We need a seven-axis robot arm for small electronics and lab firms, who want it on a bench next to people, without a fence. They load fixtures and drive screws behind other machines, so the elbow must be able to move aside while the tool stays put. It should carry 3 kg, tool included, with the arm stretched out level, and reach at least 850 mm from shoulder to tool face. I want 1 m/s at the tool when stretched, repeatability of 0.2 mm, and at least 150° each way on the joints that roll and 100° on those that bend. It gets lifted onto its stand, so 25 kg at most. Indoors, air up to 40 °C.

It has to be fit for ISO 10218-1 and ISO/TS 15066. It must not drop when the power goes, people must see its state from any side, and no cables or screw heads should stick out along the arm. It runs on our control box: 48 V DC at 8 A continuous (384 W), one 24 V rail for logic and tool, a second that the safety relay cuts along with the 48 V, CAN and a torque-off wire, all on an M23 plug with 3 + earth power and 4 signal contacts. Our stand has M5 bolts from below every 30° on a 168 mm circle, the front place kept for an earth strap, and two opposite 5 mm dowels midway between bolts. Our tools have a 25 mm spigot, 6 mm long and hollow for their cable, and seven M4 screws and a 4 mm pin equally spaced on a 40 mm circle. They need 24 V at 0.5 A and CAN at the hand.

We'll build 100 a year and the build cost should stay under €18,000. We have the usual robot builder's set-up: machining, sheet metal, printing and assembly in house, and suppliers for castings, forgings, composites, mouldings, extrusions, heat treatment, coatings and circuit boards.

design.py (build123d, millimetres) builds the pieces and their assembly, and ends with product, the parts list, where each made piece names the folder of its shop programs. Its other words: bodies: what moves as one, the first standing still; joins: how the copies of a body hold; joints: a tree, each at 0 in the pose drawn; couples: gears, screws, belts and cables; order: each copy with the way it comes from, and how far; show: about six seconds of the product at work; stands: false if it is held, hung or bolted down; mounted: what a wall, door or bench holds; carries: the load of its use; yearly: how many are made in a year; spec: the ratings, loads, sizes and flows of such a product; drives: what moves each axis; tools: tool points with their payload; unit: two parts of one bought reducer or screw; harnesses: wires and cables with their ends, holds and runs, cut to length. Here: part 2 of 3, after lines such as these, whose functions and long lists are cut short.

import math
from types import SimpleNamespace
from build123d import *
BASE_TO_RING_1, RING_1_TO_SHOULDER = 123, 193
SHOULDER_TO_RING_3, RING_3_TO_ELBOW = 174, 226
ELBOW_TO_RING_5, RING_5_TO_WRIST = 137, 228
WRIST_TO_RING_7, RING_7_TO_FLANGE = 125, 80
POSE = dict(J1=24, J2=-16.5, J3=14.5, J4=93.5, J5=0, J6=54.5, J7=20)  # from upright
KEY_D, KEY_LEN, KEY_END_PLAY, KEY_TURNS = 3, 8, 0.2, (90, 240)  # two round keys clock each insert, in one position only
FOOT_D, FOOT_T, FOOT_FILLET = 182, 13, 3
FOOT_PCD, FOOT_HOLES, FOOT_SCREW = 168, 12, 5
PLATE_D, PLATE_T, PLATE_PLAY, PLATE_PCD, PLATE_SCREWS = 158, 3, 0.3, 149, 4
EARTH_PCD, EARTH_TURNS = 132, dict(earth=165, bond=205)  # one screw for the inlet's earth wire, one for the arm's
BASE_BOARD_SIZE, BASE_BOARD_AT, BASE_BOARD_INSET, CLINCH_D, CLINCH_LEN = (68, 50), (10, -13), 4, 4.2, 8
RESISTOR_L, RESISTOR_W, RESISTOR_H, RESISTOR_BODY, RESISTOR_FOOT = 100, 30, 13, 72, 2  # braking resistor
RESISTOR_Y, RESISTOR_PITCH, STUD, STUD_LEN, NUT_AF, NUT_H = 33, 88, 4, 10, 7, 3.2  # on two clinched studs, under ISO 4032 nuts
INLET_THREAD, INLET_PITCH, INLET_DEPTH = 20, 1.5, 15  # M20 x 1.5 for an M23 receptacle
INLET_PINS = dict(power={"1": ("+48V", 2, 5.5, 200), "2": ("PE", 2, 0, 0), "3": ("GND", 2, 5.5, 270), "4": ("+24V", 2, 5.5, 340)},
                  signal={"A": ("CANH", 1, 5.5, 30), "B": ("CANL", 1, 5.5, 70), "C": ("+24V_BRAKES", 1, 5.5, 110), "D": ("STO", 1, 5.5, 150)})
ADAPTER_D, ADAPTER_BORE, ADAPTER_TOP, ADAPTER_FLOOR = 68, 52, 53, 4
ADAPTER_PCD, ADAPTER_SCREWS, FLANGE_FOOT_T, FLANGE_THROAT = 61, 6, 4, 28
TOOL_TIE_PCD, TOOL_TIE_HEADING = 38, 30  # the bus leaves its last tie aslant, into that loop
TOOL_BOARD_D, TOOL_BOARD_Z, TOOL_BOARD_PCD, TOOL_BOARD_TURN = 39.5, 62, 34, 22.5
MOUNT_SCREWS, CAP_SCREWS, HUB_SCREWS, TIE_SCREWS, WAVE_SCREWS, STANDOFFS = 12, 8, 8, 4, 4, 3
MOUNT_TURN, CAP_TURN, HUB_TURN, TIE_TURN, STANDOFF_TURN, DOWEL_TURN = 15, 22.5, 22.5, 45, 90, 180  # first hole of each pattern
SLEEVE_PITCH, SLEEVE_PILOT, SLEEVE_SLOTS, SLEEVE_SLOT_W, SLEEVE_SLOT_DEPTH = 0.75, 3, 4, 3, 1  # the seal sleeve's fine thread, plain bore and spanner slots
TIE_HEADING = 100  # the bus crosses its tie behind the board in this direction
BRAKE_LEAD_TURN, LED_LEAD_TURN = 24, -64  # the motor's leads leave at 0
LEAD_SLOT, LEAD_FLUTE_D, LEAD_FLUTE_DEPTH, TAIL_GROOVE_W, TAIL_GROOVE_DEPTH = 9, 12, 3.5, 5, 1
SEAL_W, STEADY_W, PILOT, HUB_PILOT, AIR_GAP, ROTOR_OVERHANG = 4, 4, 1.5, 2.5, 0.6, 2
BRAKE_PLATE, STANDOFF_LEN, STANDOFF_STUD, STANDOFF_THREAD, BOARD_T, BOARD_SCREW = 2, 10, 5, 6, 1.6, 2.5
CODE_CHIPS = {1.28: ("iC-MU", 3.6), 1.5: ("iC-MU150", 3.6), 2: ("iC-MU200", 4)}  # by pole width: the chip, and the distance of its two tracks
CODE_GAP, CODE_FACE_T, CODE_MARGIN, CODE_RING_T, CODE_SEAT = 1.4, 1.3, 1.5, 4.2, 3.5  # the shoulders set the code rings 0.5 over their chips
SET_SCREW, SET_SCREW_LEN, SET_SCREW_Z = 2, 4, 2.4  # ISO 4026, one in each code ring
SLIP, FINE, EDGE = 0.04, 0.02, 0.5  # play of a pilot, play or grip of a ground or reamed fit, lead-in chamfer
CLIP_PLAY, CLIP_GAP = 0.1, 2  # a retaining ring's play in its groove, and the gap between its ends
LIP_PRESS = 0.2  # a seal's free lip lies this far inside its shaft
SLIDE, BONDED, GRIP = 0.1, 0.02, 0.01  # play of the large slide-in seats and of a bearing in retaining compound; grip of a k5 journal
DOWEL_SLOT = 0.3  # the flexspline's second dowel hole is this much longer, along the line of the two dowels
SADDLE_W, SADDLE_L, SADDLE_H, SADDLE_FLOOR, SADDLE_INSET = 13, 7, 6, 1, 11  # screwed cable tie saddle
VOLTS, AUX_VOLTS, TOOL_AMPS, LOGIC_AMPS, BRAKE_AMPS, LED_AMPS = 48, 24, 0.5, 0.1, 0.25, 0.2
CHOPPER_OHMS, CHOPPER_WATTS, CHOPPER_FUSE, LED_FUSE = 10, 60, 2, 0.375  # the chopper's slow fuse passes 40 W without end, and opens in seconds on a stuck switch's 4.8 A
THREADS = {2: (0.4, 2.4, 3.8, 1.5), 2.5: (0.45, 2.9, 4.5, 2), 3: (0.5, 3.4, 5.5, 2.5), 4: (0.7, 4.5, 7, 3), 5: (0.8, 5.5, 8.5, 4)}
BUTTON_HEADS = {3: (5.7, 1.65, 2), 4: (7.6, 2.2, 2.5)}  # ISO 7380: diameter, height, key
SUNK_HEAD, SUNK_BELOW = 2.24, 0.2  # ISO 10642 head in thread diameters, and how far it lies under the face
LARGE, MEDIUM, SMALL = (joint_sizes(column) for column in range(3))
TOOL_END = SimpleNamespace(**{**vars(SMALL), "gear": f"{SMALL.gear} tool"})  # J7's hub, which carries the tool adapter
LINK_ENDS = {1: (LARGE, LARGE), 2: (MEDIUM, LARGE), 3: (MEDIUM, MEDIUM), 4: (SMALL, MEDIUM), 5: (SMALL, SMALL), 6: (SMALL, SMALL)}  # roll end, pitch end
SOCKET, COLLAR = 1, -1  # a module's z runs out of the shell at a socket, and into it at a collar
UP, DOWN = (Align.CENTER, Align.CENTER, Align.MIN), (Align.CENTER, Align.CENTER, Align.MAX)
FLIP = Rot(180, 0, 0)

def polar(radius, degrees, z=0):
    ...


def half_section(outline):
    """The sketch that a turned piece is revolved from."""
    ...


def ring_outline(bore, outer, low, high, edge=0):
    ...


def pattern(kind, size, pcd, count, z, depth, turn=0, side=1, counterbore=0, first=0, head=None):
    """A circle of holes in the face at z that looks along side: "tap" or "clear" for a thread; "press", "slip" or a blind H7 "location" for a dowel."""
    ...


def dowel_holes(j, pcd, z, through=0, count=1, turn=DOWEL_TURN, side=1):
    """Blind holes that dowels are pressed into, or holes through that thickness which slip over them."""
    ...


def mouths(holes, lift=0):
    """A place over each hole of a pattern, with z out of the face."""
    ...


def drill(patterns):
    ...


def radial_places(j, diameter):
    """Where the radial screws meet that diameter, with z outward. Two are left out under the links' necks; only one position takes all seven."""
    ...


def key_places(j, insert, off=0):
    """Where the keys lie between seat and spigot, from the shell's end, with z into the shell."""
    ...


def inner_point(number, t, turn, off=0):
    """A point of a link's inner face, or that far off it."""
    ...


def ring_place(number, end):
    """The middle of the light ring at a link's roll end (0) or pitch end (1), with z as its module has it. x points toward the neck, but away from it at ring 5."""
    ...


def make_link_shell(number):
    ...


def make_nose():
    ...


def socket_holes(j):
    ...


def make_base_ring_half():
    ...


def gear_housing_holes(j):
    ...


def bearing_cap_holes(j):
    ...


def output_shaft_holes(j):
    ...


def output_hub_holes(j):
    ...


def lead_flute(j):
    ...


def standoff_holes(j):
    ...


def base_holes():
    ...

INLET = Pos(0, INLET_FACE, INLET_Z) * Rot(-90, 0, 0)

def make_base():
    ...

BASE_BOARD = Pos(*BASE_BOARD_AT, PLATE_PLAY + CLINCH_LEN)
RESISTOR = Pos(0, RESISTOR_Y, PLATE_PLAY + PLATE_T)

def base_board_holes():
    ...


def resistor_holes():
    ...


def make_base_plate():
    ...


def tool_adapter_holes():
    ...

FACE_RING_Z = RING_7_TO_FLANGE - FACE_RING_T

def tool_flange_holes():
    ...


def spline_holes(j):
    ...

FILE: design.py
def make_circular_spline(j):
    with BuildPart() as ring:  # the fine teeth are drawn as smooth faces
        revolve(half_section(ring_outline(j.teeth_d + 0.1, j.spline_d, j.spline_back, j.spline_z, 0.3)), Axis.Z)
        drill(dict(spline=spline_holes(j)))
    return ring.part


def make_flexspline(j):
    """Teeth and cup of the catalogue set. Its boss is made to order: wider, bored for the cable tube, with a reamed hole and a radial slot for the two dowels.
    The slot's flanks bear torque like the hole; its length takes up the scatter of the dowels' distance."""
    teeth, outer, inner, floor = j.teeth_d - 0.3, j.teeth_d - 0.9, j.teeth_d - 2, j.boss_z - 0.5
    outline = [(inner, j.spline_back), (teeth, j.spline_back), (teeth, j.spline_z), (outer, j.spline_z + 0.6), (outer, floor, 2), (j.boss_d, floor),
               (j.boss_d, j.boss_z), (j.tube_d, j.boss_z), (j.tube_d, j.boss_z - j.boss_t, 0.3), (j.boss_d, j.boss_z - j.boss_t), (j.boss_d, floor - 0.6), (inner, floor - 0.6, 1.7)]
    dowel_turn = 180 / j.boss_n
    with BuildPart() as cup:
        revolve(half_section(outline), Axis.Z)
        drill(dict(boss=pattern("clear", j.boss_screw, j.boss_pcd, j.boss_n, j.boss_z, j.boss_t), dowel=dowel_holes(j, j.boss_pcd, j.boss_z, j.boss_t, turn=dowel_turn)))
        with BuildSketch(Plane.XY.offset(j.boss_z)):
            with PolarLocations(j.boss_pcd / 2, 1, dowel_turn + 180):
                SlotCenterToCenter(DOWEL_SLOT, j.dowel_d + FINE)
        extrude(amount=-j.boss_t, mode=Mode.SUBTRACT)
    return cup.part


def wave_holes(j):
    return pattern("clear", j.wave_screw, j.wave_pcd, WAVE_SCREWS, j.spline_z - 0.3, j.spline_w)


def make_wave_generator(j):
    """Ordered as a hollow plug, without the catalogue's keyed hub. Its H6 recess sits on the shaft without play."""
    ball, track, top, middle = 0.07 * j.teeth_d, 0.82 * j.teeth_d, wave_holes(j).z, j.spline_z - j.spline_w / 2
    recess, outer = j.journal_d + GRIP, j.teeth_d - 2.4
    outline = [(recess, j.spline_back, 0.3), (outer, j.spline_back), (outer, top, 0.3), (track + 0.8 * ball, top), (track + 0.8 * ball, middle),
               (track - 0.8 * ball, middle), (track - 0.8 * ball, top), (j.tube_d + 1, top), (j.tube_d + 1, j.spline_back + PILOT), (recess, j.spline_back + PILOT)]
    with BuildPart() as plug:  # its ellipse, a few tenths, isn't drawn
        revolve(half_section(outline), Axis.Z)
        with Locations((0, 0, middle)):
            with PolarLocations(track / 2, 23, 5):
                Sphere(ball / 2)
        drill(dict(wave=wave_holes(j)))
    return plug.part


def make_roller_outer_ring(j):
    split, middle, vee = j.roller_pcd + 0.5, j.roller_z + j.roller_w / 2, 0.7 * j.roller
    with BuildPart() as ring:
        revolve(half_section([(split, j.roller_z), (j.roller_d, j.roller_z, EDGE), (j.roller_d, j.roller_top, EDGE), (split, j.roller_top),
                              (split, middle + vee), (split + 2 * vee, middle), (split, middle - vee)]), Axis.Z)
    return ring.part


def make_roller_inner_ring(j):
    split, middle, vee = j.roller_pcd - 0.5, j.roller_z + j.roller_w / 2, 0.7 * j.roller
    with BuildPart() as ring:  # the row of crossed rollers is drawn as one ridge
        revolve(half_section([(j.roller_bore, j.roller_z, EDGE), (split, j.roller_z), (split, middle - vee), (j.roller_pcd, middle - vee), (j.roller_pcd + 2 * vee, middle),
                              (j.roller_pcd, middle + vee), (split, middle + vee), (split, j.roller_top), (j.roller_bore, j.roller_top, EDGE)]), Axis.Z)
    return ring.part


def raceway(d, width):
    """The row of balls, drawn as one ridge, and the groove that it runs in"""
    return [(d, width / 2 - 0.7), (d - 1.2, width / 2), (d, width / 2 + 0.7)]


def make_ball_outer_ring(bore, outer, width):
    """With the seals and the balls between them."""
    land, lip = outer - 2.6, bore + 2.8
    with BuildPart() as ring:
        revolve(half_section([(lip, 0.3), (land, 0.3), (land, 0), (outer, 0, 0.3), (outer, width, 0.3), (land, width), (land, width - 0.3), (lip, width - 0.3),
                              *reversed(raceway(lip, width))]), Axis.Z)
    return ring.part


def make_ball_inner_ring(bore, width):
    land = bore + 2.6
    with BuildPart() as ring:
        revolve(half_section([(bore, 0, 0.3), (land, 0), *raceway(land, width), (land, width), (bore, width, 0.3)]), Axis.Z)
    return ring.part


def make_retaining_ring(j):
    """Shuts the motor bearing's inner ring in against the shaft's shoulder."""
    with BuildPart() as ring:
        with BuildSketch():
            Circle(j.clip_bore / 2 + j.clip_wall)
            Circle(j.clip_bore / 2, mode=Mode.SUBTRACT)
            Rectangle(j.main_d, CLIP_GAP, align=(Align.MIN, Align.CENTER), mode=Mode.SUBTRACT)
        extrude(amount=j.clip_t)
    return ring.part


def make_lip_seal(shaft, outer, width):
    """A slim seal without a spring; the grease is on its +z side."""
    with BuildPart() as seal:
        revolve(half_section([(shaft + 1.6, 0), (outer, 0, 0.3), (outer, width, 0.3), (outer - 2, width), (outer - 2, 1.2), (shaft + 3, 1.2),
                              (shaft + 1.4, width - 0.4), (shaft - 2 * LIP_PRESS, width - 1)]), Axis.Z)
    return seal.part


def make_stator_stack(j):
    with BuildPart() as stack:
        revolve(half_section(ring_outline(j.stator_bore, j.stator_d, j.stack_z, j.stack_top, 0.2)), Axis.Z)
        with Locations((0, 0, j.stack_z)):
            with PolarLocations(j.stator_bore / 2, 18, 10):  # slot mouths
                Box(2.4, 1.2, j.stack, align=UP, mode=Mode.SUBTRACT)
    return stack.part


def make_stator_windings(j):
    low, high = j.stack_z - j.winding, j.stack_top + j.winding
    with BuildPart() as windings:
        for ends in ((low, j.stack_z), (j.stack_top, high)):
            revolve(half_section(ring_outline(j.stator_bore + 2.6, j.winding_d, *ends, 1)), Axis.Z)
        with Locations((0, 0, low), (0, 0, high)):
            with PolarLocations((j.stator_bore + j.winding_d) / 4, 18, 10):  # between the coils
                Box(j.stator_d / 5, 1, j.winding / 2, mode=Mode.SUBTRACT)
        with Locations((j.winding_d / 2 - 2, 0, j.stack_z - 0.3)):  # potted outlet of the three leads
            Box(j.lead_r - j.winding_d / 2 + 4, LEAD_SLOT - 0.4, 2.5, align=(Align.MIN, Align.CENTER, Align.MAX))
    return windings.part


def make_rotor(j):
    outer = j.stator_bore - 2 * AIR_GAP
    with BuildPart() as rotor:
        revolve(half_section(ring_outline(j.rotor_bore, outer, j.rotor_z, j.rotor_top, 0.3)), Axis.Z)
        with Locations((0, 0, j.rotor_z)):
            with PolarLocations(outer / 2, 20, 9):  # between the magnets
                Box(4, 0.5, j.rotor_top - j.rotor_z, align=UP, mode=Mode.SUBTRACT)
    return rotor.part


def brake_faces(j):
    """Friction face of the flange, friction face of the armature, and pole face of the coil."""
    return j.back_z - BRAKE_PLATE, j.back_z - 2 * BRAKE_PLATE - 0.2, j.back_z - 3 * BRAKE_PLATE - 0.2


def make_brake_body(j):
    """Flange, spacer sleeves and coil, with the current on."""
    flange, _, pole = brake_faces(j)
    bore, pilot = j.tail_d + 3, j.stator_d - 2
    with BuildPart() as body:
        revolve(half_section([(bore, flange), (j.body_d - 0.5, flange, 0.3), (j.body_d - 0.5, j.back_z), (j.stator_d, j.back_z), (j.stator_d, j.back_z + 1.2, 0.3),
                              (pilot, j.back_z + 1.2), (pilot, j.back_z), (bore, j.back_z)]), Axis.Z)
        drill(dict(tie=pattern("clear", j.screw, j.tie_pcd, TIE_SCREWS, j.back_z, BRAKE_PLATE, TIE_TURN)))
        with Locations((j.body_d / 2, 0, flange)):
            Box(11, LEAD_SLOT, BRAKE_PLATE, align=UP, mode=Mode.SUBTRACT)
        with Locations(lead_flute(j)):
            Cylinder(LEAD_FLUTE_D / 2, -flange, align=DOWN, mode=Mode.SUBTRACT)
        revolve(half_section(ring_outline(bore, j.brake_d, j.brake_back, pole, 0.3)), Axis.Z)
        drill(dict(standoff=standoff_holes(j)))
        with Locations((0, 0, pole)):
            with PolarLocations(j.brake_d / 2 - 3.5, 3, STANDOFF_TURN + 60):
                Cylinder(2, flange - pole, align=UP)
            with PolarLocations(j.lead_r + 1.5, 1, BRAKE_LEAD_TURN):  # outlet of the leads
                Box(j.lead_r + 3 - j.brake_d / 2, 4, 3, align=(Align.MAX, Align.CENTER, Align.MAX))
    return body.part


def make_brake_armature(j):
    _, face, pole = brake_faces(j)
    with BuildPart() as armature:
        revolve(half_section(ring_outline(j.tail_d + 3, j.brake_d, pole, face)), Axis.Z)
        with Locations((0, 0, pole)):
            with PolarLocations(j.brake_d / 2 - 3.5, 3, STANDOFF_TURN + 60):
                Cylinder(2.05, BRAKE_PLATE, align=UP, mode=Mode.SUBTRACT)
    return armature.part


def make_brake_disc(j):
    with BuildPart() as disc:
        with BuildSketch(Plane.XY.offset(brake_faces(j)[1] + 0.1)):
            Circle(j.brake_d / 2 - 6.5)
            with BuildSketch(mode=Mode.SUBTRACT):
                Circle(j.tail_d / 2 + 0.03)
                Rectangle(j.brake_d, j.tail_flats + 0.06, mode=Mode.INTERSECT)
        extrude(amount=BRAKE_PLATE)
    return disc.part


def code_sizes(pole, pairs):
    """A code ring's outer diameter, and the radius of its chip, midway between master and nonius track."""
    master = pole * pairs / math.pi
    return round(2 * (master + CODE_MARGIN)), master - CODE_CHIPS[pole][1] / 2


def set_screw_places(j):
    """The tips of the set screws of the motor's and the output's code ring, with z outward."""
    return [Pos(-d / 2, 0, z) * Rot(0, -90, 0) for d, z in ((j.code_seat_d - SLIP, j.shaft_end + CODE_SEAT / 2), (j.tube_seat_d - FINE, j.code_z + SET_SCREW_Z))]


def make_motor_code_ring(j):
    """A cup round the output's ring, with a hole through which that ring's set screw is reached."""
    inner, outer, back = code_sizes(*j.output_code)[0] + 1, code_sizes(*j.motor_code)[0], j.code_z + CODE_FACE_T
    with BuildPart() as ring:
        revolve(half_section([(inner, j.code_z), (outer, j.code_z), (outer, back), (j.code_hub_d, back), (j.code_hub_d, j.steady_z),
                              (j.code_seat_d, j.steady_z, 0.1), (j.code_seat_d, j.shaft_end), (inner, j.shaft_end)]), Axis.Z)
        for place, d in zip(set_screw_places(j), (SET_SCREW, SET_SCREW + 0.1)):
            with Locations(place * Pos(0, 0, -1)):
                Cylinder(d / 2, outer / 2, align=UP, mode=Mode.SUBTRACT)
    return ring.part


def make_output_code_ring(j):
    outer, hub, back = code_sizes(*j.output_code)[0], j.tube_seat_d + 2 * SET_SCREW_LEN, j.code_z + CODE_FACE_T
    with BuildPart() as ring:
        revolve(half_section([(j.tube_seat_d, j.code_z), (outer, j.code_z), (outer, back), (hub, back), (hub, j.code_top), (j.tube_seat_d, j.code_top, 0.1)]), Axis.Z)
        with Locations(set_screw_places(j)[1] * Pos(0, 0, -1)):
            Cylinder(SET_SCREW / 2, outer / 2, align=UP, mode=Mode.SUBTRACT)
    return ring.part


def led_count(j):
    return round(math.pi * j.flange_d / 12)


def led_pads(j):
    """Where the lead leaves the strip's tail."""
    return polar(j.body_d / 2 - 1.7, LED_LEAD_TURN, j.mount_z + 0.4)


def make_led_strip(j):
    low = led_pads(j)[2]
    with BuildPart() as strip:
        revolve(half_section(ring_outline(j.flange_d + 0.1, j.flange_d + 0.8, low, low + 4)), Axis.Z)
        with Locations((0, 0, low + 2)):
            with PolarLocations(j.flange_d / 2 + 0.75, led_count(j), 3):
                Box(1, 2, 2)
        with Locations((0, 0, low)):
            with PolarLocations(j.flange_d / 2 + 0.2, 1, LED_LEAD_TURN):  # tail
                Box((j.flange_d - j.body_d) / 2 + 2.7, 3.5, 0.4, align=(Align.MAX, Align.CENTER, Align.MIN))
    return strip.part


def make_standoff():
    with BuildPart() as standoff:
        with BuildSketch():
            RegularPolygon(2.5, 6, major_radius=False)
        extrude(amount=STANDOFF_LEN)
        Cylinder(BOARD_SCREW / 2, STANDOFF_STUD, align=DOWN)
        with Locations((0, 0, STANDOFF_LEN)):
            Hole(BOARD_SCREW / 2, STANDOFF_THREAD)
    return standoff.part


def make_clinch_standoff():
    with BuildPart() as standoff:
        Cylinder(CLINCH_D / 2, CLINCH_LEN, align=UP)
        Hole(1.5)
    return standoff.part


def make_tie_mount():
    """The bundle lies along x."""
    with BuildPart() as mount:
        Box(SADDLE_L, SADDLE_W, SADDLE_H, align=UP)
        fillet(mount.edges().filter_by(Axis.Z), 2)
        with Locations((0, 0, SADDLE_H)):
            CounterBoreHole(THREADS[BOARD_SCREW][1] / 2, THREADS[BOARD_SCREW][2] / 2 + 0.25, SADDLE_H - SADDLE_FLOOR)
        with Locations((0, 0, SADDLE_FLOOR + BOARD_SCREW)):  # the tie passes over the screw's head and under the two bridges
            Box(3, SADDLE_W, 1.3, align=UP, mode=Mode.SUBTRACT)
    return mount.part


def make_braking_resistor():
    """Its two leads leave the +x end of the body."""
    with BuildPart() as resistor:
        Box(RESISTOR_L, RESISTOR_W, RESISTOR_FOOT, align=UP)
        Box(RESISTOR_BODY, RESISTOR_W, RESISTOR_H, align=UP)
        chamfer(resistor.edges().filter_by(Axis.X).group_by(Axis.Z)[-1], 1)
        with Locations(*resistor_holes()):
            Hole(THREADS[STUD][1] / 2)
    return resistor.part


def make_clinch_stud():
    with BuildPart() as stud:
        revolve(half_section([(0, 0), (STUD, 0), (STUD, STUD_LEN, 0.12 * STUD), (0, STUD_LEN)]), Axis.Z)
    return stud.part


def make_nut():
    with BuildPart() as nut:
        with BuildSketch():
            RegularPolygon(NUT_AF / 2, 6, major_radius=False)
        extrude(amount=NUT_H)
        revolve(half_section([(STUD, 0), (NUT_AF - 0.1, 0), (NUT_AF + STUD, NUT_H / 2), (NUT_AF - 0.1, NUT_H), (STUD, NUT_H)]), Axis.Z, mode=Mode.INTERSECT)
    return nut.part


INLET_BACK = 14  # from the receptacle's shoulder to the back of its insert


def make_inlet():
    with BuildPart() as inlet:
        with BuildSketch():
            RegularPolygon(12, 6, major_radius=False)
        extrude(amount=9)
        Cylinder(11.5, 24, align=UP)
        Cylinder(INLET_THREAD / 2, 9, align=DOWN)
        Cylinder(8, INLET_BACK, align=DOWN)
        with Locations((0, 0, 12)):
            Cylinder(10, 12, align=UP, mode=Mode.SUBTRACT)
            for _, d, radius, turn in (INLET_PINS["power"] | INLET_PINS["signal"]).values():
                with Locations(polar(radius, turn)):
                    Cylinder(d / 2, 9, align=UP)
    return inlet.part


def make_cap_screw(d, length):
    _, _, head, key = THREADS[d]
    with BuildPart() as screw:
        revolve(half_section([(0, -length), (d, -length, 0.12 * d), (d, 0), (head, 0), (head, d, 0.1 * d), (0, d)]), Axis.Z)
        with BuildSketch(Plane.XY.offset(d)):
            RegularPolygon(key / 2, 6, major_radius=False)
        extrude(amount=-0.55 * d, mode=Mode.SUBTRACT)
    return screw.part


def make_button_screw(d, length):
    head, high, key = BUTTON_HEADS[d]
    with BuildPart() as screw:
        with BuildSketch(Plane.XZ):
            with BuildLine():
                rim = Polyline((0.6 * key, high), (0, high), (0, -length), (0.38 * d, -length), (d / 2, 0.12 * d - length), (d / 2, 0), (head / 2, 0), (head / 2, 0.15 * high))
                RadiusArc(rim @ 0, rim @ 1, head / 2)
            make_face()
        revolve(axis=Axis.Z)
        with BuildSketch(Plane.XY.offset(high)):
            RegularPolygon(key / 2, 6, major_radius=False)
        extrude(amount=-0.35 * d, mode=Mode.SUBTRACT)
    return screw.part


def make_sunk_screw(d, length):
    with BuildPart() as screw:
        revolve(half_section([(0, -length), (d, -length, 0.1 * d), (d, (1 - SUNK_HEAD) * d / 2), (SUNK_HEAD * d, 0), (0, 0)]), Axis.Z)
        with BuildSketch():
            RegularPolygon((THREADS[d][3] - 0.5) / 2, 6, major_radius=False)
        extrude(amount=-0.4 * d, mode=Mode.SUBTRACT)
    return screw.part


def make_set_screw():
    with BuildPart() as screw:
        revolve(half_section([(0, -SET_SCREW_LEN), (SET_SCREW, -SET_SCREW_LEN, 0.12 * SET_SCREW), (SET_SCREW, 0), (0, 0)]), Axis.Z)
        with BuildSketch():
            RegularPolygon(0.45, 6, major_radius=False)
        extrude(amount=-1.5, mode=Mode.SUBTRACT)
    return screw.part


def make_dowel(d, length):
    with BuildPart() as pin:
        Cylinder(d / 2, length, align=UP)
        chamfer(pin.edges().filter_by(GeomType.CIRCLE), 0.1 * d)
    return pin.part


FRAME_1 = Pos(0, 0, BASE_TO_RING_1) * Rot(0, 0, POSE["J1"])
FRAME_2 = FRAME_1 * Pos(0, 0, RING_1_TO_SHOULDER) * Rot(POSE["J2"], 0, 0)
FRAME_3 = FRAME_2 * Pos(0, 0, SHOULDER_TO_RING_3) * Rot(0, 0, POSE["J3"])
FRAME_4 = FRAME_3 * Pos(0, 0, RING_3_TO_ELBOW) * Rot(POSE["J4"], 0, 0)
FRAME_5 = FRAME_4 * Pos(0, 0, ELBOW_TO_RING_5) * Rot(0, 0, POSE["J5"])
FRAME_6 = FRAME_5 * Pos(0, 0, RING_5_TO_WRIST) * Rot(POSE["J6"], 0, 0)
FRAME_7 = FRAME_6 * Pos(0, 0, WRIST_TO_RING_7) * Rot(0, 0, POSE["J7"])
SHELL_AT = {1: FRAME_1, 2: FRAME_2 * Pos(0, 0, SHOULDER_TO_RING_3) * Rot(0, 180, 0),
            3: FRAME_3, 4: FRAME_4 * Pos(0, 0, ELBOW_TO_RING_5) * Rot(0, 180, 0),
            5: FRAME_5 * Rot(0, 0, 180), 6: FRAME_6 * Pos(0, 0, WRIST_TO_RING_7) * FLIP}


def ring_frame(link, end):
    return SHELL_AT[link] * ring_place(link, end)


def axis(j, fixed_body, fixed, output_body, output, hub=None):
    """A module's size, the body and frame of its housing and of its output, and its hub where that differs."""
    return SimpleNamespace(j=j, fixed_body=fixed_body, fixed=fixed, output_body=output_body, output=output, hub_size=hub or j)


# The elbow's and the wrist's modules lie in the deep domes of links 4 and 6, with their outputs toward the base.
REVERSED = ("J4", "J6")
AXES = dict(J1=axis(LARGE, "base", Pos(0, 0, BASE_TO_RING_1), "link 1", ring_frame(1, 0)),
            J2=axis(LARGE, "link 1", ring_frame(1, 1), "link 2", ring_frame(2, 1)),
            J3=axis(MEDIUM, "link 2", ring_frame(2, 0), "link 3", ring_frame(3, 0)),
            J4=axis(MEDIUM, "link 4", ring_frame(4, 1), "link 3", ring_frame(3, 1)),
            J5=axis(SMALL, "link 4", ring_frame(4, 0), "link 5", ring_frame(5, 0)),
            J6=axis(SMALL, "link 6", ring_frame(6, 1), "link 5", ring_frame(5, 1)),
            J7=axis(SMALL, "link 6", ring_frame(6, 0), "tool", FRAME_7, TOOL_END))

PIECES, PLACES, JOINS, ORDER = {}, {}, [], []
BODIES = {body: [] for body in ["base", *(f"link {n}" for n in SHELL_AT), "tool", *(f"{name} rotor" for name in AXES)]}
ALUMINIUM, SHAFT_STEEL, TUBE_STEEL = "aluminium 6061-T6", "alloy steel 42CrMo4", "free-cutting steel 11SMnPb30"
SHELL_MATERIAL = "aluminium A356"
RING_MATERIAL, LINER_MATERIAL, SHEET = "acrylic", "acetal (POM)", "aluminium 5052-H32"
SHELL_FINISH, RING_FINISH = "#0e0e10 gloss paint", "#5aa5f0 plastic"

BASE_FINISH, BAND_FINISH = "#c4c0b6 anodised aluminium", "#e4e4ea anodised aluminium"


def point(frame, x=0, y=0, z=0):
    return [round(v, 4) for v in (frame * Pos(x, y, z)).position]


def way(frame, x=0, y=0, z=1):
    return [round(v, 7) for v in (frame * Pos(x, y, z)).position - frame.position]


def put(name, entry, body, place):
    """Lists one more copy of a piece, and gives that copy's name."""
    PIECES[name] = entry
    PLACES.setdefault(name, []).append(place)
    BODIES[body].append(f"{name}-{len(PLACES[name])}")
    return BODIES[body][-1]


def made(name, body, place, material=ALUMINIUM, finish="aluminium", **more):
    return put(name, {"folder": name.lower().replace(" ", "_"), "material": material, "finish": finish, **more}, body, place)


def bought(name, sold_as, body, place, material, finish, grams, **more):
    return put(name, {"bought": sold_as, "material": material, "finish": finish, "grams": grams, **more}, body, place)


def screws(d, length, body, frame, places, head="Cap"):
    """Cap screws are class 12.9, sunk and button screws 10.9. All but the earthing screws are bought with a dry locking patch."""
    standard = dict(Cap="ISO4762", Sunk="ISO10642", Button="ISO7380")[head]
    return [put(f"{head} screw M{d}x{length}", {"bought": f"{standard} M{d}x{length}", "finish": "blackened steel"}, body, frame * place) for place in places]


def dowel(d, length, body, place):
    return bought(f"Dowel {d}x{length}", f"hardened dowel pin {d} m6 x {length}, steel, ISO 8734", body, place, "hardened steel, 60 HRC", "ground steel", round(d * d * length / 162, 1))


def dowels(j, host, body, frame, holes, longer=0):
    """The step in which dowels are pressed into these holes of a copy."""
    pins = [dowel(j.dowel_d, j.dowel_len + longer, body, frame * place) for place in mouths(holes, j.dowel_out - j.dowel_len)]
    JOINS.extend([pin, host, "press"] for pin in pins)
    return step(pins, frame, holes.side, 20)


def saddle_steps(body, place, screw_len=5):
    """A cable tie saddle, and the steps that screw it on."""
    saddle = bought("Tie mount", f"cable tie saddle {SADDLE_W} x {SADDLE_L}, nylon, hole for M{BOARD_SCREW}", body, place, "PA6", "white plastic", 0.4)
    return saddle, [step(saddle, place, 1, 15), step(screws(BOARD_SCREW, screw_len, body, place, [Pos(0, 0, SADDLE_FLOOR)]), place, 1, 20)]


def code_ring_steps(name, code, bore, tip, body, frame, grams):
    """A code ring is pushed up to its shoulder and held by a set screw, so that it comes off again for work on brake, motor or gear."""
    ring = bought(name, f"axial magnetic nonius code ring on a steel hub, {code[1]} and {code[1] - 1} pole pairs, pole width {code[0]}, bore {bore}", body, frame,
                  "steel", "dark brown plastic", grams, threads=[thread(SET_SCREW, THREADS[SET_SCREW][0], point(tip, z=SET_SCREW_LEN), point(tip))])
    size = f"M{SET_SCREW}x{SET_SCREW_LEN}"
    screw = put(f"Set screw {size}", {"bought": f"ISO4026 {size}", "finish": "blackened steel"}, body, frame * tip * Pos(0, 0, SET_SCREW_LEN))
    return [step(ring, frame, -1, 15), step(screw, frame * tip, 1, 25)]


def place_of(copy):
    name, _, number = copy.rpartition("-")
    return PLACES[name][int(number) - 1]


def step(copies, frame, side, travel):
    """Copies that come along a frame's z, from its + or - side."""
    return {"put": [copies] if isinstance(copies, str) else copies, "from": way(frame, z=side), "travel": travel}


def group(name, steps):
    ORDER.append({"group": name, "steps": steps})
    return f"@{name}"


def thread(d, pitch, start, end, male=False):
    return {"male": male, "d": d, "pitch": pitch, "from": list(start), "to": list(end)}


def ball_bearing(name, number, sizes, grams, outer_body, inner_body, place):
    sold_as = f"ball bearing {number} 2RS, {sizes[0]} x {sizes[1]} x {sizes[2]}"
    return [bought(name.format(ring), sold_as, body, place, "bearing steel", "ground steel", round(grams * share, 1))
            for ring, body, share in (("outer", outer_body, 0.65), ("inner", inner_body, 0.35))]


GRAMS = dict(spline=(210, 130, 62), flexspline=(84, 56, 33), wave=(126, 70, 42), roller_outer=(157, 93, 71), roller_inner=(113, 67, 49),
             main=(23, 8, 7), clip=(2.4, 1, 0.6), steady=(7, 6, 4), seal=(6, 5, 4), stack=(164, 89, 40), windings=(168, 103, 43), rotor=(120, 72, 33),
             brake=(370, 190, 135), armature=(63, 39, 31), disc=(22, 12, 9), motor_code=(42, 32, 23), output_code=(18, 12, 10), led=(4, 3, 3))


def build_module(name, a):
    """Lists the pieces of one joint module and builds it on the bench. What later steps need of it is kept on a."""
    j, at, out, still, turning, rotor_body = a.j, a.fixed, a.output, a.fixed_body, a.output_body, f"{name} rotor"
    size, grams = j.gear, {part: row[j.column] for part, row in GRAMS.items()}

    gear_set = f"strain wave reducer, large-bore cup component set {size}, {j.series} series, {j.ratio} to 1, {j.gear_torque} N m"
    roller_bearing = f"crossed roller bearing {j.roller_bore} x {j.roller_d} x {j.roller_w}, split outer ring"
    housing = made(f"Gear housing {size}", still, at)
    rollers = [bought(f"Roller outer ring {size}", roller_bearing, still, at, "bearing steel", "ground steel", grams["roller_outer"]),
               bought(f"Roller inner ring {size}", roller_bearing, turning, out, "bearing steel", "ground steel", grams["roller_inner"])]
    cap = made(f"Bearing cap {size}", still, at)
    output_seal = bought(f"Output seal {size}", f"rotary shaft seal {j.sleeve_d} x {j.seal_d} x {j.seal_w}, springless, NBR", still,
                         at * Pos(0, 0, j.seal_z + j.seal_w) * FLIP, "rubber NBR", "black rubber", grams["seal"])
    output_shaft = made(f"Output shaft {size}", turning, out, SHAFT_STEEL, "steel", threads=[thread(j.roller_bore, SLEEVE_PITCH, *((0, 0, z) for z in j.shaft_thread), True)])
    sleeve = made(f"Seal sleeve {size}", turning, out, SHAFT_STEEL, "ground steel", threads=[thread(j.roller_bore, SLEEVE_PITCH, *((0, 0, z) for z in j.sleeve_thread))])
    a.flexspline = bought(f"Flexspline {size}", gear_set, turning, out, "alloy steel", "bright steel", grams["flexspline"])
    tube = made(f"Cable tube {size}", turning, out, TUBE_STEEL, "blackened steel")
    liner = made(f"Bore liner {size}", turning, out, LINER_MATERIAL, "white plastic")
    spline = bought(f"Circular spline {size}", gear_set, still, at, "cast iron", "grey steel", grams["spline"])

    motor = f"frameless servo motor kit with side lead outlet, stator {j.stator_d} x {j.stack}, rotor bore {j.rotor_bore}, 48 V, {j.motor_torque} N m"
    motor_housing = made(f"Motor housing {size}", still, at)
    input_seal = bought(f"Input seal {size}", f"rotary shaft seal {j.journal_d} x {j.input_seal_d} x {SEAL_W}, springless, NBR", still,
                        at * Pos(0, 0, j.wall_z - SEAL_W), "rubber NBR", "black rubber", grams["seal"])
    main = ball_bearing(f"Motor bearing {{}} {size}", j.main_no, (j.journal_d, j.main_d, j.main_w), grams["main"], still, rotor_body, at * Pos(0, 0, j.main_z))
    clip = bought(f"Retaining ring {size}", f"external retaining ring for shaft {j.journal_d}, light single-turn circlip without lugs, {j.clip_wall} x {j.clip_t}, groove {j.clip_bore}",
                  rotor_body, at * Pos(0, 0, j.main_top), "spring steel", "blackened steel", grams["clip"], flexible=True)
    a.stator = bought(f"Stator stack {size}", motor, still, at, "laminated silicon steel", "steel", grams["stack"])
    a.windings = bought(f"Stator windings {size}", motor, still, at, "copper, potted", "copper", grams["windings"])
    shaft = made(f"Motor shaft {size}", rotor_body, at, SHAFT_STEEL, "steel")
    a.rotor = bought(f"Rotor {size}", motor, rotor_body, at, "steel ring with neodymium magnets", "nickel", grams["rotor"])
    a.wave = bought(f"Wave generator {size}", gear_set, rotor_body, at, "bearing steel", "bright steel", grams["wave"])
    steadies = [ball_bearing(f"Tube bearing {{}} {size}", j.steady_no, (j.tube_d, j.steady_d, STEADY_W), grams["steady"], rotor_body, turning,
                             at * Pos(0, 0, j.steady_z + k * STEADY_W)) for k in (1, 0)]

    brake = f"spring-applied hollow-shaft brake {j.brake_torque} N m, {AUX_VOLTS} V 6 W, bore {j.tail_d}, {j.brake_d} x {j.brake_w}"
    posts, pitch = standoff_holes(j), THREADS[BOARD_SCREW][0]
    a.brake = bought(f"Brake body {size}", brake, still, at, "mild steel S235", "zinc steel", grams["brake"],
                     threads=[thread(BOARD_SCREW, pitch, (x, y, z), (x, y, z + posts.depth)) for x, y, z in posts.places])
    armature = bought(f"Brake armature {size}", brake, still, at, "mild steel S235", "grey steel", grams["armature"])  # stands released, without its 0.2 stroke
    disc = bought(f"Brake disc {size}", brake, rotor_body, at, "steel disc with linings", "black linings", grams["disc"])
    code_rings = [*code_ring_steps(f"Motor encoder ring {size}", j.motor_code, j.code_seat_d, set_screw_places(j)[0], rotor_body, out, grams["motor_code"]),
                  *code_ring_steps(f"Output encoder ring {size}", j.output_code, j.tube_seat_d, set_screw_places(j)[1], turning, out, grams["output_code"])]
    standoffs = [bought("Standoff", f"male-female hexagon standoff M{BOARD_SCREW} x {STANDOFF_LEN} + {STANDOFF_STUD}, 5 across flats, brass", still, at * place, "brass", "brass", 1.7,
                        threads=[thread(BOARD_SCREW, pitch, (0, 0, 0), (0, 0, -STANDOFF_STUD), True), thread(BOARD_SCREW, pitch, (0, 0, STANDOFF_LEN), (0, 0, STANDOFF_LEN - STANDOFF_THREAD))])
                 for place in mouths(posts)]
    *board_screws, tie_screw = mouths(posts, STANDOFF_LEN + BOARD_T)  # the board's last screw also holds the saddle to which the bus is tied
    a.board_saddle, tie_steps = saddle_steps(still, at * tie_screw * Rot(0, 0, -TIE_HEADING))
    a.board = made(f"Driver board {size}", still, at * Pos(0, 0, j.board_z) * FLIP, "FR4", "green plastic")
    a.strip = bought(f"LED strip {size}", f"flexible RGB LED strip 5 V 1 W, 4 wide, {led_count(j)} addressable LEDs, with lead", still, at, "polyimide", "white plastic",
                     grams["led"], flexible=True)

    # The motor bearing is pressed on the shaft, and bonded in the housing while a gauge in the circular spline's pilot centres the journal.
    # Between the shaft's shoulder and a retaining ring, it takes the wave generator's thrust both ways; the tube bearings float on the tube.
    JOINS.extend([[output_seal, cap, "press"], [input_seal, motor_housing, "press"], [main[0], motor_housing, "glue"], [main[1], shaft, "press"], [clip, shaft, "snap"],
                  [a.stator, motor_housing, "glue"], [a.rotor, shaft, "glue"], [a.strip, housing, "glue"], *([outer, shaft, "glue"] for outer, _ in steadies)])

    rotor_group = group(f"{name} rotor set", [{"put": [shaft]}, step(a.rotor, at, -1, 60), step(main, at, 1, 25), step(clip, at, 1, 20)])
    motor_group = group(f"{name} motor", [
        {"put": [motor_housing]}, step(input_seal, at, 1, 20), step([a.stator, a.windings], at, -1, 45), step(rotor_group, at, -1, 60),
        step(a.wave, at, 1, 20), step(screws(j.wave_screw, j.wave_len, rotor_body, at, mouths(wave_holes(j))), at, 1, 25)])
    output_group = group(f"{name} output set", [  # J7's hub dowel goes on through the tool adapter
        {"put": [output_shaft]}, dowels(j, output_shaft, turning, out, output_shaft_holes(j)["hub_dowel"], longer=6 if turning == "tool" else 0),
        dowels(j, output_shaft, turning, out, output_shaft_holes(j)["flexspline_dowel"])])
    # The gear is greased, and both end faces of its housing take flange sealant, which isn't drawn
    a.module = group(f"{name} module", [
        {"put": [housing]}, dowels(j, housing, still, at, gear_housing_holes(j)["cap_dowel"]), step(rollers, at, 1, 25), step(output_group, at, -1, 70), step(cap, at, 1, 25),
        step(screws(j.screw, j.cap_len, still, at, mouths(bearing_cap_holes(j)["cap"], -j.cap_sink), "Button"), at, 1, 25),
        step(output_seal, at, 1, 20), step(sleeve, at, 1, 20), step(a.flexspline, at, -1, 45), step(liner, at, -1, 70), step(tube, at, -1, 110),
        step(screws(j.boss_screw, j.boss_len, turning, out, mouths(output_shaft_holes(j)["flexspline"], j.boss_t + j.clamp_t)), at, -1, 110),
        step(spline, at, -1, 80), step(screws(j.screw, j.spline_len, still, at, mouths(spline_holes(j))), at, -1, 80),
        {"put": [a.strip], "in_place": "wound"}, step(motor_group, at, -1, 85), *(step(pair, at, -1, 20) for pair in steadies),
        step([a.brake, armature, disc], at, -1, 35),
        step(screws(j.screw, j.tie_len, still, at, mouths(gear_housing_holes(j)["tie"], j.mount_z - brake_faces(j)[0])), at, -1, 80),
        *code_rings, step(standoffs, at, -1, 20), step(a.board, at, -1, 20), step(screws(BOARD_SCREW, 5, still, at, board_screws), at, -1, 30), *tie_steps])


def mount_steps(name):
    """The module goes into its socket, and the hub onto its output."""
    a = AXES[name]
    j, out, body = a.j, a.output, a.output_body
    a.hub = made(f"Output hub {a.hub_size.gear}", body, out)
    steps = [dowels(j, a.socket, a.fixed_body, a.fixed, socket_holes(j)["dowel"]), step(a.module, a.fixed, 1, 100),
             step(screws(j.screw, j.mount_len, a.fixed_body, a.fixed, mouths(gear_housing_holes(j)["mount"], -j.screw)), a.fixed, 1, 70), step(a.hub, out, 1, 60)]
    if body == "tool":  # here the hub screws also hold the tool adapter
        return steps
    across = Rot(0, 0, 0 if name in REVERSED else -90)
    a.hub_saddle, tie_steps = saddle_steps(body, out * mouths(output_hub_holes(j)["saddle"])[0] * across)
    return [*steps, step(screws(j.hub_screw, j.hub_len, body, out, mouths(output_hub_holes(j)["hub"])), out, 1, 25), *tie_steps]


def bond_steps(shell, body):
    """A shell, and the inserts that are keyed and bonded into its ends with structural epoxy, on etched faces."""
    steps = [{"put": [shell]}]
    for a in AXES.values():
        if body in (a.fixed_body, a.output_body):
            kind, frame, side = ("Socket", a.fixed, SOCKET) if body == a.fixed_body else ("Collar", a.output, COLLAR)
            keys = [dowel(KEY_D, KEY_LEN, body, frame * place * Pos(0, 0, KEY_END_PLAY)) for place in key_places(a.j, side)]
            insert = made(f"{kind} {a.j.gear}", body, frame, finish=BAND_FINISH)
            setattr(a, kind.lower(), insert)
            JOINS.extend([copy, shell, "glue"] for copy in (*keys, insert))
            steps += [step(keys, frame, side, 15), step(insert, frame, side, 30)]
    return steps


def link_steps(number):
    return bond_steps(made(f"Link {number} shell", f"link {number}", SHELL_AT[number], SHELL_MATERIAL, SHELL_FINISH), f"link {number}")


def couple_steps(name, link):
    """Collar and hub slide together, the radial screws go in, and the light ring closes over them."""
    a = AXES[name]
    j = a.j
    radial = screws(j.screw, j.radial_len, a.output_body, a.output, radial_places(j, j.neck_d - 2 * SUNK_BELOW), "Sunk")
    halves = [made("Base ring half" if name == "J1" else f"Light ring half {j.gear}", a.output_body, a.output * Rot(0, 0, j.ring_split + turn), RING_MATERIAL, RING_FINISH)
              for turn in (0, 180)]
    JOINS.extend([half, a.collar, "snap"] for half in halves)
    closing = [step(half, place_of(half) * Rot(-90, 0, 0), 1, 70) for half in halves]
    if name in REVERSED:  # at elbow and wrist, the half that faces the link's neck comes in aslant over the scoop
        closing[1] = {"put": [halves[1]], "path": [way(place_of(halves[1]), y=30, z=0), way(a.output, x=90, z=-90)]}
    return [step(link, a.output, 1, 90), *(step(screw, place_of(screw), 1, 12) for screw in radial), *closing]


def tool_steps():
    at, flange_holes = FRAME_7, tool_flange_holes()
    flange = made("Tool flange", "tool", at)
    face_ring = made("Face ring", "tool", at * Pos(0, 0, FACE_RING_Z), SHEET, "#24503a anodised aluminium")
    JOINS.append([face_ring, flange, "glue"])
    head = group("tool head", [{"put": [flange]}, step(face_ring, at, 1, 10),
                               step(made("Tool board", "tool", at * Pos(0, 0, TOOL_BOARD_Z - BOARD_T), "FR4", "black plastic"), at, -1, 30),
                               step(screws(2, 6, "tool", at, mouths(flange_holes["board"], BOARD_T)), at, -1, 25)])
    adapter, holes = made("Tool adapter", "tool", at), tool_adapter_holes()
    AXES["J7"].hub_saddle, tie_steps = saddle_steps("tool", at * mouths(holes["saddle"])[0] * Rot(0, 0, TOOL_TIE_HEADING), ADAPTER_FLOOR)
    return [step(group("adapter set", [{"put": [adapter]}, dowels(SMALL, adapter, "tool", at, holes["flange_dowel"])]), at, 1, 15),
            step(screws(SMALL.hub_screw, SMALL.hub_len + ADAPTER_FLOOR, "tool", at, mouths(holes["hub"])), at, 1, 30), *tie_steps,
            step(head, at, 1, 20), step(screws(3, 10, "tool", at, mouths(holes["flange"], FLANGE_FOOT_T)), at, 1, 40)]


def base_lid():
    """The base plate, with the power entry board on four clinched standoffs. The braking resistor lies on it in heat paste."""
    floor, holes = Location(), base_board_holes()
    plate = made("Base plate", "base", Pos(0, 0, PLATE_T + PLATE_PLAY) * FLIP, SHEET)
    posts = [put("Clinch standoff", {"bought": f"STANDOFF M3x{CLINCH_LEN}"}, "base", BASE_BOARD * Pos(*hole, -CLINCH_LEN)) for hole in holes]
    studs = [put("Clinch stud", {"bought": f"STUD M{STUD}x{STUD_LEN}"}, "base", RESISTOR * Pos(*hole, -PLATE_T)) for hole in resistor_holes()]
    nuts = [put(f"Nut M{STUD}", {"bought": f"ISO4032 M{STUD}"}, "base", RESISTOR * Pos(*hole, RESISTOR_FOOT)) for hole in resistor_holes()]
    resistor = bought("Braking resistor", f"aluminium-housed braking resistor {CHOPPER_OHMS} ohm {CHOPPER_WATTS} W, {RESISTOR_L} x {RESISTOR_W} x {RESISTOR_H}, "
                      "with built-in thermal fuse 150 C and leads", "base", RESISTOR, "aluminium, cement filled", "aluminium", 75)
    JOINS.extend([post, plate, "press"] for post in posts + studs)
    return group("base lid", [{"put": [plate]}, step(posts + studs, floor, -1, 15), step(resistor, floor, 1, 15), step(nuts, floor, 1, 20),
                              step(made("Base board", "base", BASE_BOARD, "FR4", "green plastic"), floor, 1, 15),
                              step(screws(3, 8, "base", BASE_BOARD, [Pos(*hole, BOARD_T) for hole in holes]), floor, 1, 25)])


def build_arm():
    """Modules and links are built aside; then the arm goes together from the base outward."""
    for name, a in AXES.items():
        build_module(name, a)
    floor, holes = Location(), base_holes()
    links = {number: group(f"link {number} set", link_steps(number)) for number in (1, 2, 3, 5)}
    elbow = group("elbow set", link_steps(4) + mount_steps("J4") + couple_steps("J4", links[3]))
    wrist = group("wrist set", link_steps(6) + mount_steps("J6") + couple_steps("J6", links[5]))
    nose = group("nose set", bond_steps(made("Nose", "tool", FRAME_7, SHELL_MATERIAL, SHELL_FINISH), "tool"))
    inlet = bought("Inlet", "M23 circular panel connector, 8 pins: 3 + earth of 28 A and 4 of 8 A, 250 V, M20 x 1.5", "base", INLET, "zinc alloy, nickel plated", "nickel", 45,
                   threads=[thread(INLET_THREAD, INLET_PITCH, (0, 0, 0), (0, 0, -9), True)])
    base = AXES["J1"].socket = made("Base", "base", floor, finish=BASE_FINISH)
    steps = [{"put": [base]}, step(inlet, INLET, 1, 25), step(screws(4, 8, "base", floor, [mouths(holes[name])[0] for name in EARTH_TURNS]), floor, -1, 40),
             *mount_steps("J1"), *couple_steps("J1", links[1]), *mount_steps("J2"), *couple_steps("J2", links[2]),
             *mount_steps("J3"), *couple_steps("J3", elbow), *mount_steps("J5"), *couple_steps("J5", wrist),
             *mount_steps("J7"), *tool_steps(), *couple_steps("J7", nose),
             step(base_lid(), floor, -1, 30),
             step(screws(3, 8, "base", floor, mouths(holes["plate"], PLATE_T - SUNK_BELOW), "Sunk"), floor, -1, 15),
             step(screws(FOOT_SCREW, 12, "base", floor, [Pos(0, -FOOT_PCD / 2, FOOT_T)]), floor, 1, 25)]  # takes the stand's earth strap
    ORDER.extend(steps)


build_arm()


# ================================================================ wiring
# The bus, by pin. Its wires are fine-stranded and lie loose side by side, so that each twists by itself. CAN is a twisted pair without a jacket.
BUS_NETS = {"+48V": "red", "+24V": "orange", "+24V_BRAKES": "blue", "CANH": "yellow", "GND": "black", "PE": "green-yellow", "STO": "violet", "CANL": "white"}
WIDE_BUS = ("+48V", "GND", "+24V", "+24V_BRAKES", "CANH", "+48V", "GND", "PE", "STO", "CANL")  # as far as J2's board, 48 V and ground have two wires and two contacts each
CAN_NETS, CAN_PAIR, CAN_PAIR_D = ("CANH", "CANL"), "2x0.14 PTFE twisted pair robot cable, 120 ohm", 1.75
TOOL_NETS, FUSED_NETS = ("+24V", "GND", "CANH", "CANL", "PE"), ("+48V", "+24V", "+24V_BRAKES", "STO")
POWER_GAUGE, AUX_GAUGE, TOOL_GAUGE, PHASE_GAUGE = (18, 20, 22), 24, 26, (18, 20, 24)  # AWG, by joint size
INLET_GAUGE, RESISTOR_GAUGE = {"+48V": 14, "PE": 14, "GND": 14, "+24V": 16}, 20
BUS_AMPS = dict(J1=8, J2=6.5, J3=4, J4=3.2, J5=2.1, J6=1.4, J7=0.7, tool=0)  # at 48 V, into each board and all behind it
MICRO_FIT_AMPS = 8.5  # contacts 43030-0038 and 43031-0021, on AWG18
BUNDLE_D, TOOL_BUNDLE_D, PLUG_H = (5.4, 4.1, 3.8), 2.8, (17, 17, 10)
LEAD_LENGTHS = dict(motor=(65, 58, 52), brake=(39, 35, 34), light=(102, 90, 84))
PLUG_TO_TIE = (35, 27, 21)
TUBE_LENGTH = dict(J1=250, J2=250, J3=215, J4=192, J5=198, J6=175, J7=170)  # from the tie on the board through the joint to the tie on its hub
FROM_HUB = dict(J1=18, J2=18, J3=19, J4=104, J5=19, J6=112, J7=120)  # on from there to the next plug or hold
PAIR_AHEAD, PAIR_H = 25, 5  # a plug pair lies on the hub, right behind the tie
# Each of these leads is long enough to be plugged in the open, with the next link, module or lid held clear by a hand's width.
LINK_LENGTH = dict(power=150, signal=150, resistor=60, base=150, earth=80, bond=85, elbow=250, wrist=190)
RING_HEADING = dict(earth=190, bond=140)
NECK_TO_HUB, NECK_TO_BOARD = {1: 280, 2: 260, 3: 220, 5: 240}, {1: 205, 2: 200}  # by link
NECK_AT = {1: 0.42, 2: 0.55, 3: 0.33, 5: 0.33}  # where the bus is taped to a link's back, from its roll end (0) to its pitch end (1)
EARTH_SCREWS, HARNESSES = dict(earth="Cap screw M4x8-1", bond="Cap screw M4x8-2"), []


def over_board(a, x, y, height):
    return point(a.fixed, x, y, a.j.board_z - BOARD_T - height)


def module_leads(name, a):
    """Motor, brake and light ring: each lead comes round the board's edge in its notch and ends in a plug."""
    j = a.j
    phases = [(net, f"AWG{PHASE_GAUGE[j.column]} PTFE {colour}", j.motor_amps) for net, colour in zip("UVW", ("brown", "black", "grey"))]
    coil = [(net, f"AWG28 PTFE {colour}", BRAKE_AMPS) for net, colour in (("+24V_COIL", "red"), ("BRAKE", "blue"))]
    lights = [(net, f"AWG30 PTFE {colour}", amps) for net, colour, amps in (("+5V_LED", "red", LED_AMPS), ("LED", "green", 0.01), ("GND", "black", LED_AMPS))]
    for unit, copy, start, turn, pitch, ref, socket, plug_h, wires in (
            ("motor", a.windings, polar(j.lead_r, 0, j.stack_z - 2.8), 0, 2.2, "J3", j.motor_socket, PLUG_H[j.column], phases),
            ("brake", a.brake, polar(j.lead_r, BRAKE_LEAD_TURN, brake_faces(j)[2] - 3), BRAKE_LEAD_TURN, 1.2, "J4", j.brake_socket, 8, coil),
            ("light", a.strip, led_pads(j), LED_LEAD_TURN, 1, "J5", j.led_socket, 7, lights)):
        arch = over_board(a, (start[0] + socket[0]) / 2, (start[1] + socket[1]) / 2, plug_h + 4)
        HARNESSES.append({"name": f"{name} {unit} lead", "after": a.board,
                          "ends": {unit: {"on": copy, "by": "lead", "at": point(a.fixed, *start), "out": way(a.fixed, z=-1), "row": way(a.fixed, *polar(1, turn + 90)), "pitch": pitch},
                                   "driver": {"board": a.board, "ref": ref}},
                          "runs": [[unit, LEAD_LENGTHS[unit][j.column], over_board(a, *start[:2], 0), over_board(a, *start[:2], plug_h - 4), arch, "driver"]],
                          "wires": [[net, f"{unit}.{pin}", f"driver.{pin}", size, amps] for pin, (net, size, amps) in enumerate(wires, 1)]})


def braided(*via):
    return {"via": list(via), "cover": "braid"}


def bus_pins(j):
    return WIDE_BUS if j is LARGE else tuple(BUS_NETS)


def bus_amps(feeds):
    """What each net carries without end into that board and all behind it. Ground returns all three rails."""
    boards = len(AXES) - list(BUS_AMPS).index(feeds)
    rails = {"+48V": BUS_AMPS[feeds], "+24V": TOOL_AMPS + boards * LOGIC_AMPS, "+24V_BRAKES": boards * BRAKE_AMPS / 4}
    return {**dict.fromkeys(BUS_NETS, 0.05), **rails, "GND": sum(rails.values())}


def bus_wire(net, gauge):
    return f"AWG{gauge} PTFE flex {BUS_NETS[net]}"


def can_pair(first, second, pins):
    """pins: for each of its two nets, the pin at either end."""
    return {"kind": CAN_PAIR, "d": CAN_PAIR_D, "from": first, "to": second, "cores": [[net, *map(str, pins[net]), BUS_NETS[net], 0.05] for net in CAN_NETS]}


def bus(name, after, j, feeds, ends, runs, holds=None):
    """One section of the bus. A plug on a board has that board's pins; a plug pair has those of the board that it feeds."""
    (first, second), amps, wires = ends, bus_amps(feeds), []
    far = TOOL_NETS if feeds == "tool" else bus_pins(AXES[feeds].j)
    pins = {net: list(zip(*([pin for pin, on_pin in enumerate(plug, 1) if on_pin == net] for plug in (bus_pins(j), far)))) for net in far}
    for net, pairs in pins.items():
        gauge = TOOL_GAUGE if feeds == "tool" else POWER_GAUGE[j.column] if net in ("+48V", "GND", "PE") else AUX_GAUGE
        wires += [[net, f"{first}.{a}", f"{second}.{b}", bus_wire(net, gauge), round(amps[net] / len(pairs), 2)] for a, b in pairs if net not in CAN_NETS]
    HARNESSES.append({"name": name, "after": after, "ends": ends, "holds": holds or {}, "runs": runs, "wires": wires,
                      "cables": [can_pair(first, second, {net: pins[net][0] for net in CAN_NETS})]})
    return HARNESSES[-1]


def contacts(j):
    return {"amps": MICRO_FIT_AMPS} if j is LARGE else {}


def link_plug(a):
    return {"board": a.board, "ref": "J1", "keyed": "white housing", **contacts(a.j)}


def before_link_plug(a):
    x, y, heading = a.j.link_socket
    dx, dy, _ = polar(27, heading)
    return over_board(a, x + 2, y - 2, 22) if a.j is SMALL else over_board(a, x + dx, y + dy, 7)


def tie(saddle, bundle_d):
    return {"tie": saddle, "at": point(place_of(saddle), z=SADDLE_H + bundle_d / 2), "along": way(place_of(saddle), x=1, z=0)}


def neck_tape(link):
    here, further = (inner_point(link, NECK_AT[link] + dt, math.pi, BUNDLE_D[LINK_ENDS[link][0].column] / 2 + 0.8) for dt in (0, 0.01))
    return {"neck": {"by": "tape", "on": f"Link {link} shell-1", "after": f"@link {link} set", "at": point(SHELL_AT[link], *here), "along": way(SHELL_AT[link], *(further - here).normalized())}}


def saddle_radius(j):
    return j.skirt_d / 2 - SADDLE_INSET


def pair_turn(j):
    return -math.degrees(PAIR_AHEAD / saddle_radius(j))


def hub_plug(a, side, mates):
    """The half of the plug pair on a hub that looks back to the tie (1), or on into the link (-1)."""
    place = a.output * Rot(0, 0, pair_turn(a.j)) * Pos(saddle_radius(a.j) - 1, 0, a.j.hub_top + PAIR_H)
    return {"by": "Micro-Fit 2x5" if a is AXES["J1"] else "Micro-Fit 2x4" if a.j is LARGE else "Nano-Fit 2x4", "body": a.output_body, "at": point(place), "out": way(place, y=side, z=0), "row": way(place, x=1, z=0),
            "mates": mates, **contacts(a.j)}


def service_loop(a, end_turn, rise):
    """A coil of slack that runs on from the plug pair, over the hub."""
    start, steps = pair_turn(a.j) - 50, 6
    return [point(a.output, *polar(saddle_radius(a.j) - 2, start + (end_turn - start) * k / steps, a.j.hub_top + PAIR_H + 2 + rise * k / steps)) for k in range(steps + 1)]


def through_joint(name, feeds, far_end, points=(), holds=None):
    """A section that twists in the joint's cable tube, between a tie behind the board and a tie on the output."""
    a = AXES[name]
    j, top, radius, bundle_d = a.j, a.j.hub_top, saddle_radius(a.j), TOOL_BUNDLE_D if feeds == "tool" else BUNDLE_D[a.j.column]
    to_hub = [(8, -4, top + 13)] if feeds == "tool" else [(9, 0, top + 10)] if name in REVERSED else [(4, 8, top + 14), (radius - 8, 16, top + 13)]
    run = ["driver", PLUG_TO_TIE[j.column], "board", TUBE_LENGTH[name], over_board(a, 0.33 * j.standoff_pcd, -0.08 * j.standoff_pcd, 9), over_board(a, 4, 0, 5),
           *(over_board(a, 0, 0, -depth) for depth in range(10, 90, 15)), point(a.output, z=top), *(point(a.output, *p) for p in to_hub), "hub"]
    onward = ["hub", FROM_HUB[name], *points, "far"]
    near_end = {**link_plug(a), "ref": "J2", "keyed": "black housing", "fitted_in_place": True}  # its contacts are threaded through before the housing goes on
    section = bus(f"{name} bus", a.board_saddle, j, feeds, {"driver": near_end, "far": far_end}, [run, braided(*onward) if holds else onward],
                  {"board": tie(a.board_saddle, bundle_d), "hub": tie(a.hub_saddle, bundle_d), **(holds or {})})
    for wire in section["wires"]:
        wire[0] = wire[0].replace("+48V", "+48V_TUBE>+48V")


def hub_to_hub(link, inner, outer, end_turn):
    """In a link that carries two hubs, the pitch joint's section runs down the neck and out of the roll end, to be plugged on the roll joint's hub."""
    a = AXES[inner]
    through_joint(inner, outer, hub_plug(a, 1, f"{outer} bus.far"))
    through_joint(outer, outer, hub_plug(a, -1, f"{inner} bus.far"), ["neck", NECK_TO_HUB[link], *reversed(service_loop(a, end_turn, 22))], neck_tape(link))


def hub_to_module(name, link, source, target, end_turn, *loop):
    """In a link that carries a hub and a module, a jumper lets the arm part at either ring."""
    a, b = AXES[source], AXES[target]
    through_joint(source, target, hub_plug(a, 1, f"{name} jumper.near"))
    bus(f"{name} jumper", b.board, b.j, target, {"near": hub_plug(a, -1, f"{source} bus.far"), "far": link_plug(b)},
        [braided("near", NECK_TO_HUB[link], *service_loop(a, end_turn, 16), "neck", NECK_TO_BOARD[link], *(point(SHELL_AT[link], *p) for p in loop), before_link_plug(b), "far")], neck_tape(link))


def jumper(name, source, target, *loop):
    """Between the two modules of a link, with a loop of slack behind the second one's board."""
    a, b = AXES[source], AXES[target]
    bus(f"{name} jumper", a.board, b.j, target, {"near": link_plug(a), "far": link_plug(b)},
        [braided("near", LINK_LENGTH[name], before_link_plug(a), *(over_board(b, *p) for p in loop), before_link_plug(b), "far")])


def wire_inlet(board):
    """Each contact takes one wire. Earth goes straight to a screw in the base, and from a second screw on to the board."""
    amps, ends = bus_amps("J1"), {net: (f"inlet.{pin}", f"{plug}.{k}") for plug, pins in INLET_PINS.items() for k, (pin, (net, *_)) in enumerate(pins.items(), 1)}
    cups = {pin: point(INLET, *polar(radius, turn, -INLET_BACK)) for pins in INLET_PINS.values() for pin, (_, _, radius, turn) in pins.items()}
    rings = {name: {"on": screw, "by": "ring M4", "at": list(base_holes()[name].places[0]), "out": list(polar(-1, RING_HEADING[name])), "row": [0, 0, -1]}
             for name, screw in EARTH_SCREWS.items()}
    pair = can_pair("inlet", "signal", {net: [end.split(".")[1] for end in ends.pop(net)] for net in CAN_NETS})
    earth_in, earth_out = ends.pop("PE")
    HARNESSES.append({"name": "Inlet", "after": EARTH_SCREWS["earth"],
                      "ends": {"inlet": {"on": "Inlet-1", "by": "solder", "at": point(INLET, z=-INLET_BACK), "out": way(INLET, z=-1), "pins": cups},
                               "power": {"board": board, "ref": "J1"}, "signal": {"board": board, "ref": "J3"}, **rings},
                      "runs": [["inlet", LINK_LENGTH["power"], [-2, 36, 36], [-8, 16, 30], [-30, 8, 30], [-52, 10, 27], [-56, -2, 19], "power"],
                               ["inlet", LINK_LENGTH["signal"], [4, 34, 33], [2, 4, 30], [-20, -14, 30], [-46, -16, 28], [-50, -27, 18], "signal"],
                               ["inlet", LINK_LENGTH["earth"], [-8, 40, 32], [-30, 28, 26], "earth"],
                               ["bond", LINK_LENGTH["bond"], [-44, -42, 16], [-54, -36, 9], [-60, -16, 9], [-54, -5, 14], "power"]],
                      "wires": [[net + "_IN" * (net in FUSED_NETS), *pins, bus_wire(net, INLET_GAUGE.get(net, AUX_GAUGE)), round(amps[net], 2)]
                                for net, pins in [*ends.items(), ("PE", (earth_in, "earth.1")), ("PE", ("bond.1", earth_out))]],
                      "cables": [pair]})


def wire_base():
    board, resistor = "Base board-1", "Braking resistor-1"
    wire_inlet(board)
    HARNESSES.append({"name": "Resistor lead", "after": board,
                      "ends": {"resistor": {"on": resistor, "by": "lead", "at": point(RESISTOR, RESISTOR_BODY / 2, -RESISTOR_W / 3, RESISTOR_H / 2), "out": [1, 0, 0], "row": [0, 1, 0], "pitch": 3},
                               "far": {"board": board, "ref": "J4"}},
                      "runs": [["resistor", LINK_LENGTH["resistor"], [54, 21, 11], [63, 8, 12], "far"]],
                      "wires": [[net, f"resistor.{pin}", f"far.{pin}", f"AWG{RESISTOR_GAUGE} PTFE white", CHOPPER_FUSE] for pin, net in enumerate(("+48V_DUMP", "DUMP"), 1)]})
    bus("base jumper", AXES["J1"].board, LARGE, "J1", {"near": {"board": board, "ref": "J2", **contacts(LARGE)}, "far": link_plug(AXES["J1"])},
        [["near", LINK_LENGTH["base"], [28, -56, 14], [48, -40, 15], [56, -15, 24], [55, 8, 34], before_link_plug(AXES["J1"]), "far"]])


def wire_arm():
    for name, a in AXES.items():
        module_leads(name, a)
    wire_base()
    hub_to_module("shoulder", 1, "J1", "J2", -300, (-72, -24, 128), (-50, -40, 130), (-40, -10, 124), (-44, 26, 124), (-68, 24, 132))
    hub_to_module("upper", 2, "J2", "J3", -260, (-66, -26, 102), (-40, -34, 88), (-6, -22, 84), (-10, 0, 86), (-44, 4, 88))
    hub_to_hub(3, "J3", "J4", -310)
    jumper("elbow", "J4", "J5", (40, -22, 24), (40, 10, 20), (32, 30, 26), (18, 32, 36), (17, 8, 28), (18, -24, 32), (30, -22, 28), (28, 4, 26))
    hub_to_hub(5, "J5", "J6", -480)
    jumper("wrist", "J6", "J7", (56, -20, 30), (46, -30, 18), (26, -38, 24), (12, -24, 24), (14, 4, 21))
    through_joint("J7", "tool", {"board": "Tool board-1", "ref": "J1"}, [point(FRAME_7, *polar(20, turn, TOOL_BOARD_Z - 7)) for turn in range(50, 251, 40)])


wire_arm()


def copies(name, piece):
    return [place * piece for place in PLACES[name]]


if __name__ == "__main__":
    assembly = Compound(children=[
        *copies("Base", make_base()),  # Base
        *copies("Base plate", make_base_plate()),  # Base plate
        *copies("Inlet", make_inlet()),  # Inlet
        *copies("Braking resistor", make_braking_resistor()),  # Braking resistor
        *copies("Base ring half", make_base_ring_half()),  # Base ring half
        *copies("Link 1 shell", make_link_shell(1)),  # Link 1 shell
        *copies("Link 2 shell", make_link_shell(2)),  # Link 2 shell

        *copies("Link 3 shell", make_link_shell(3)),  # Link 3 shell
        *copies("Link 4 shell", make_link_shell(4)),  # Link 4 shell
        *copies("Link 5 shell", make_link_shell(5)),  # Link 5 shell
        *copies("Link 6 shell", make_link_shell(6)),  # Link 6 shell
        *copies("Nose", make_nose()),  # Nose
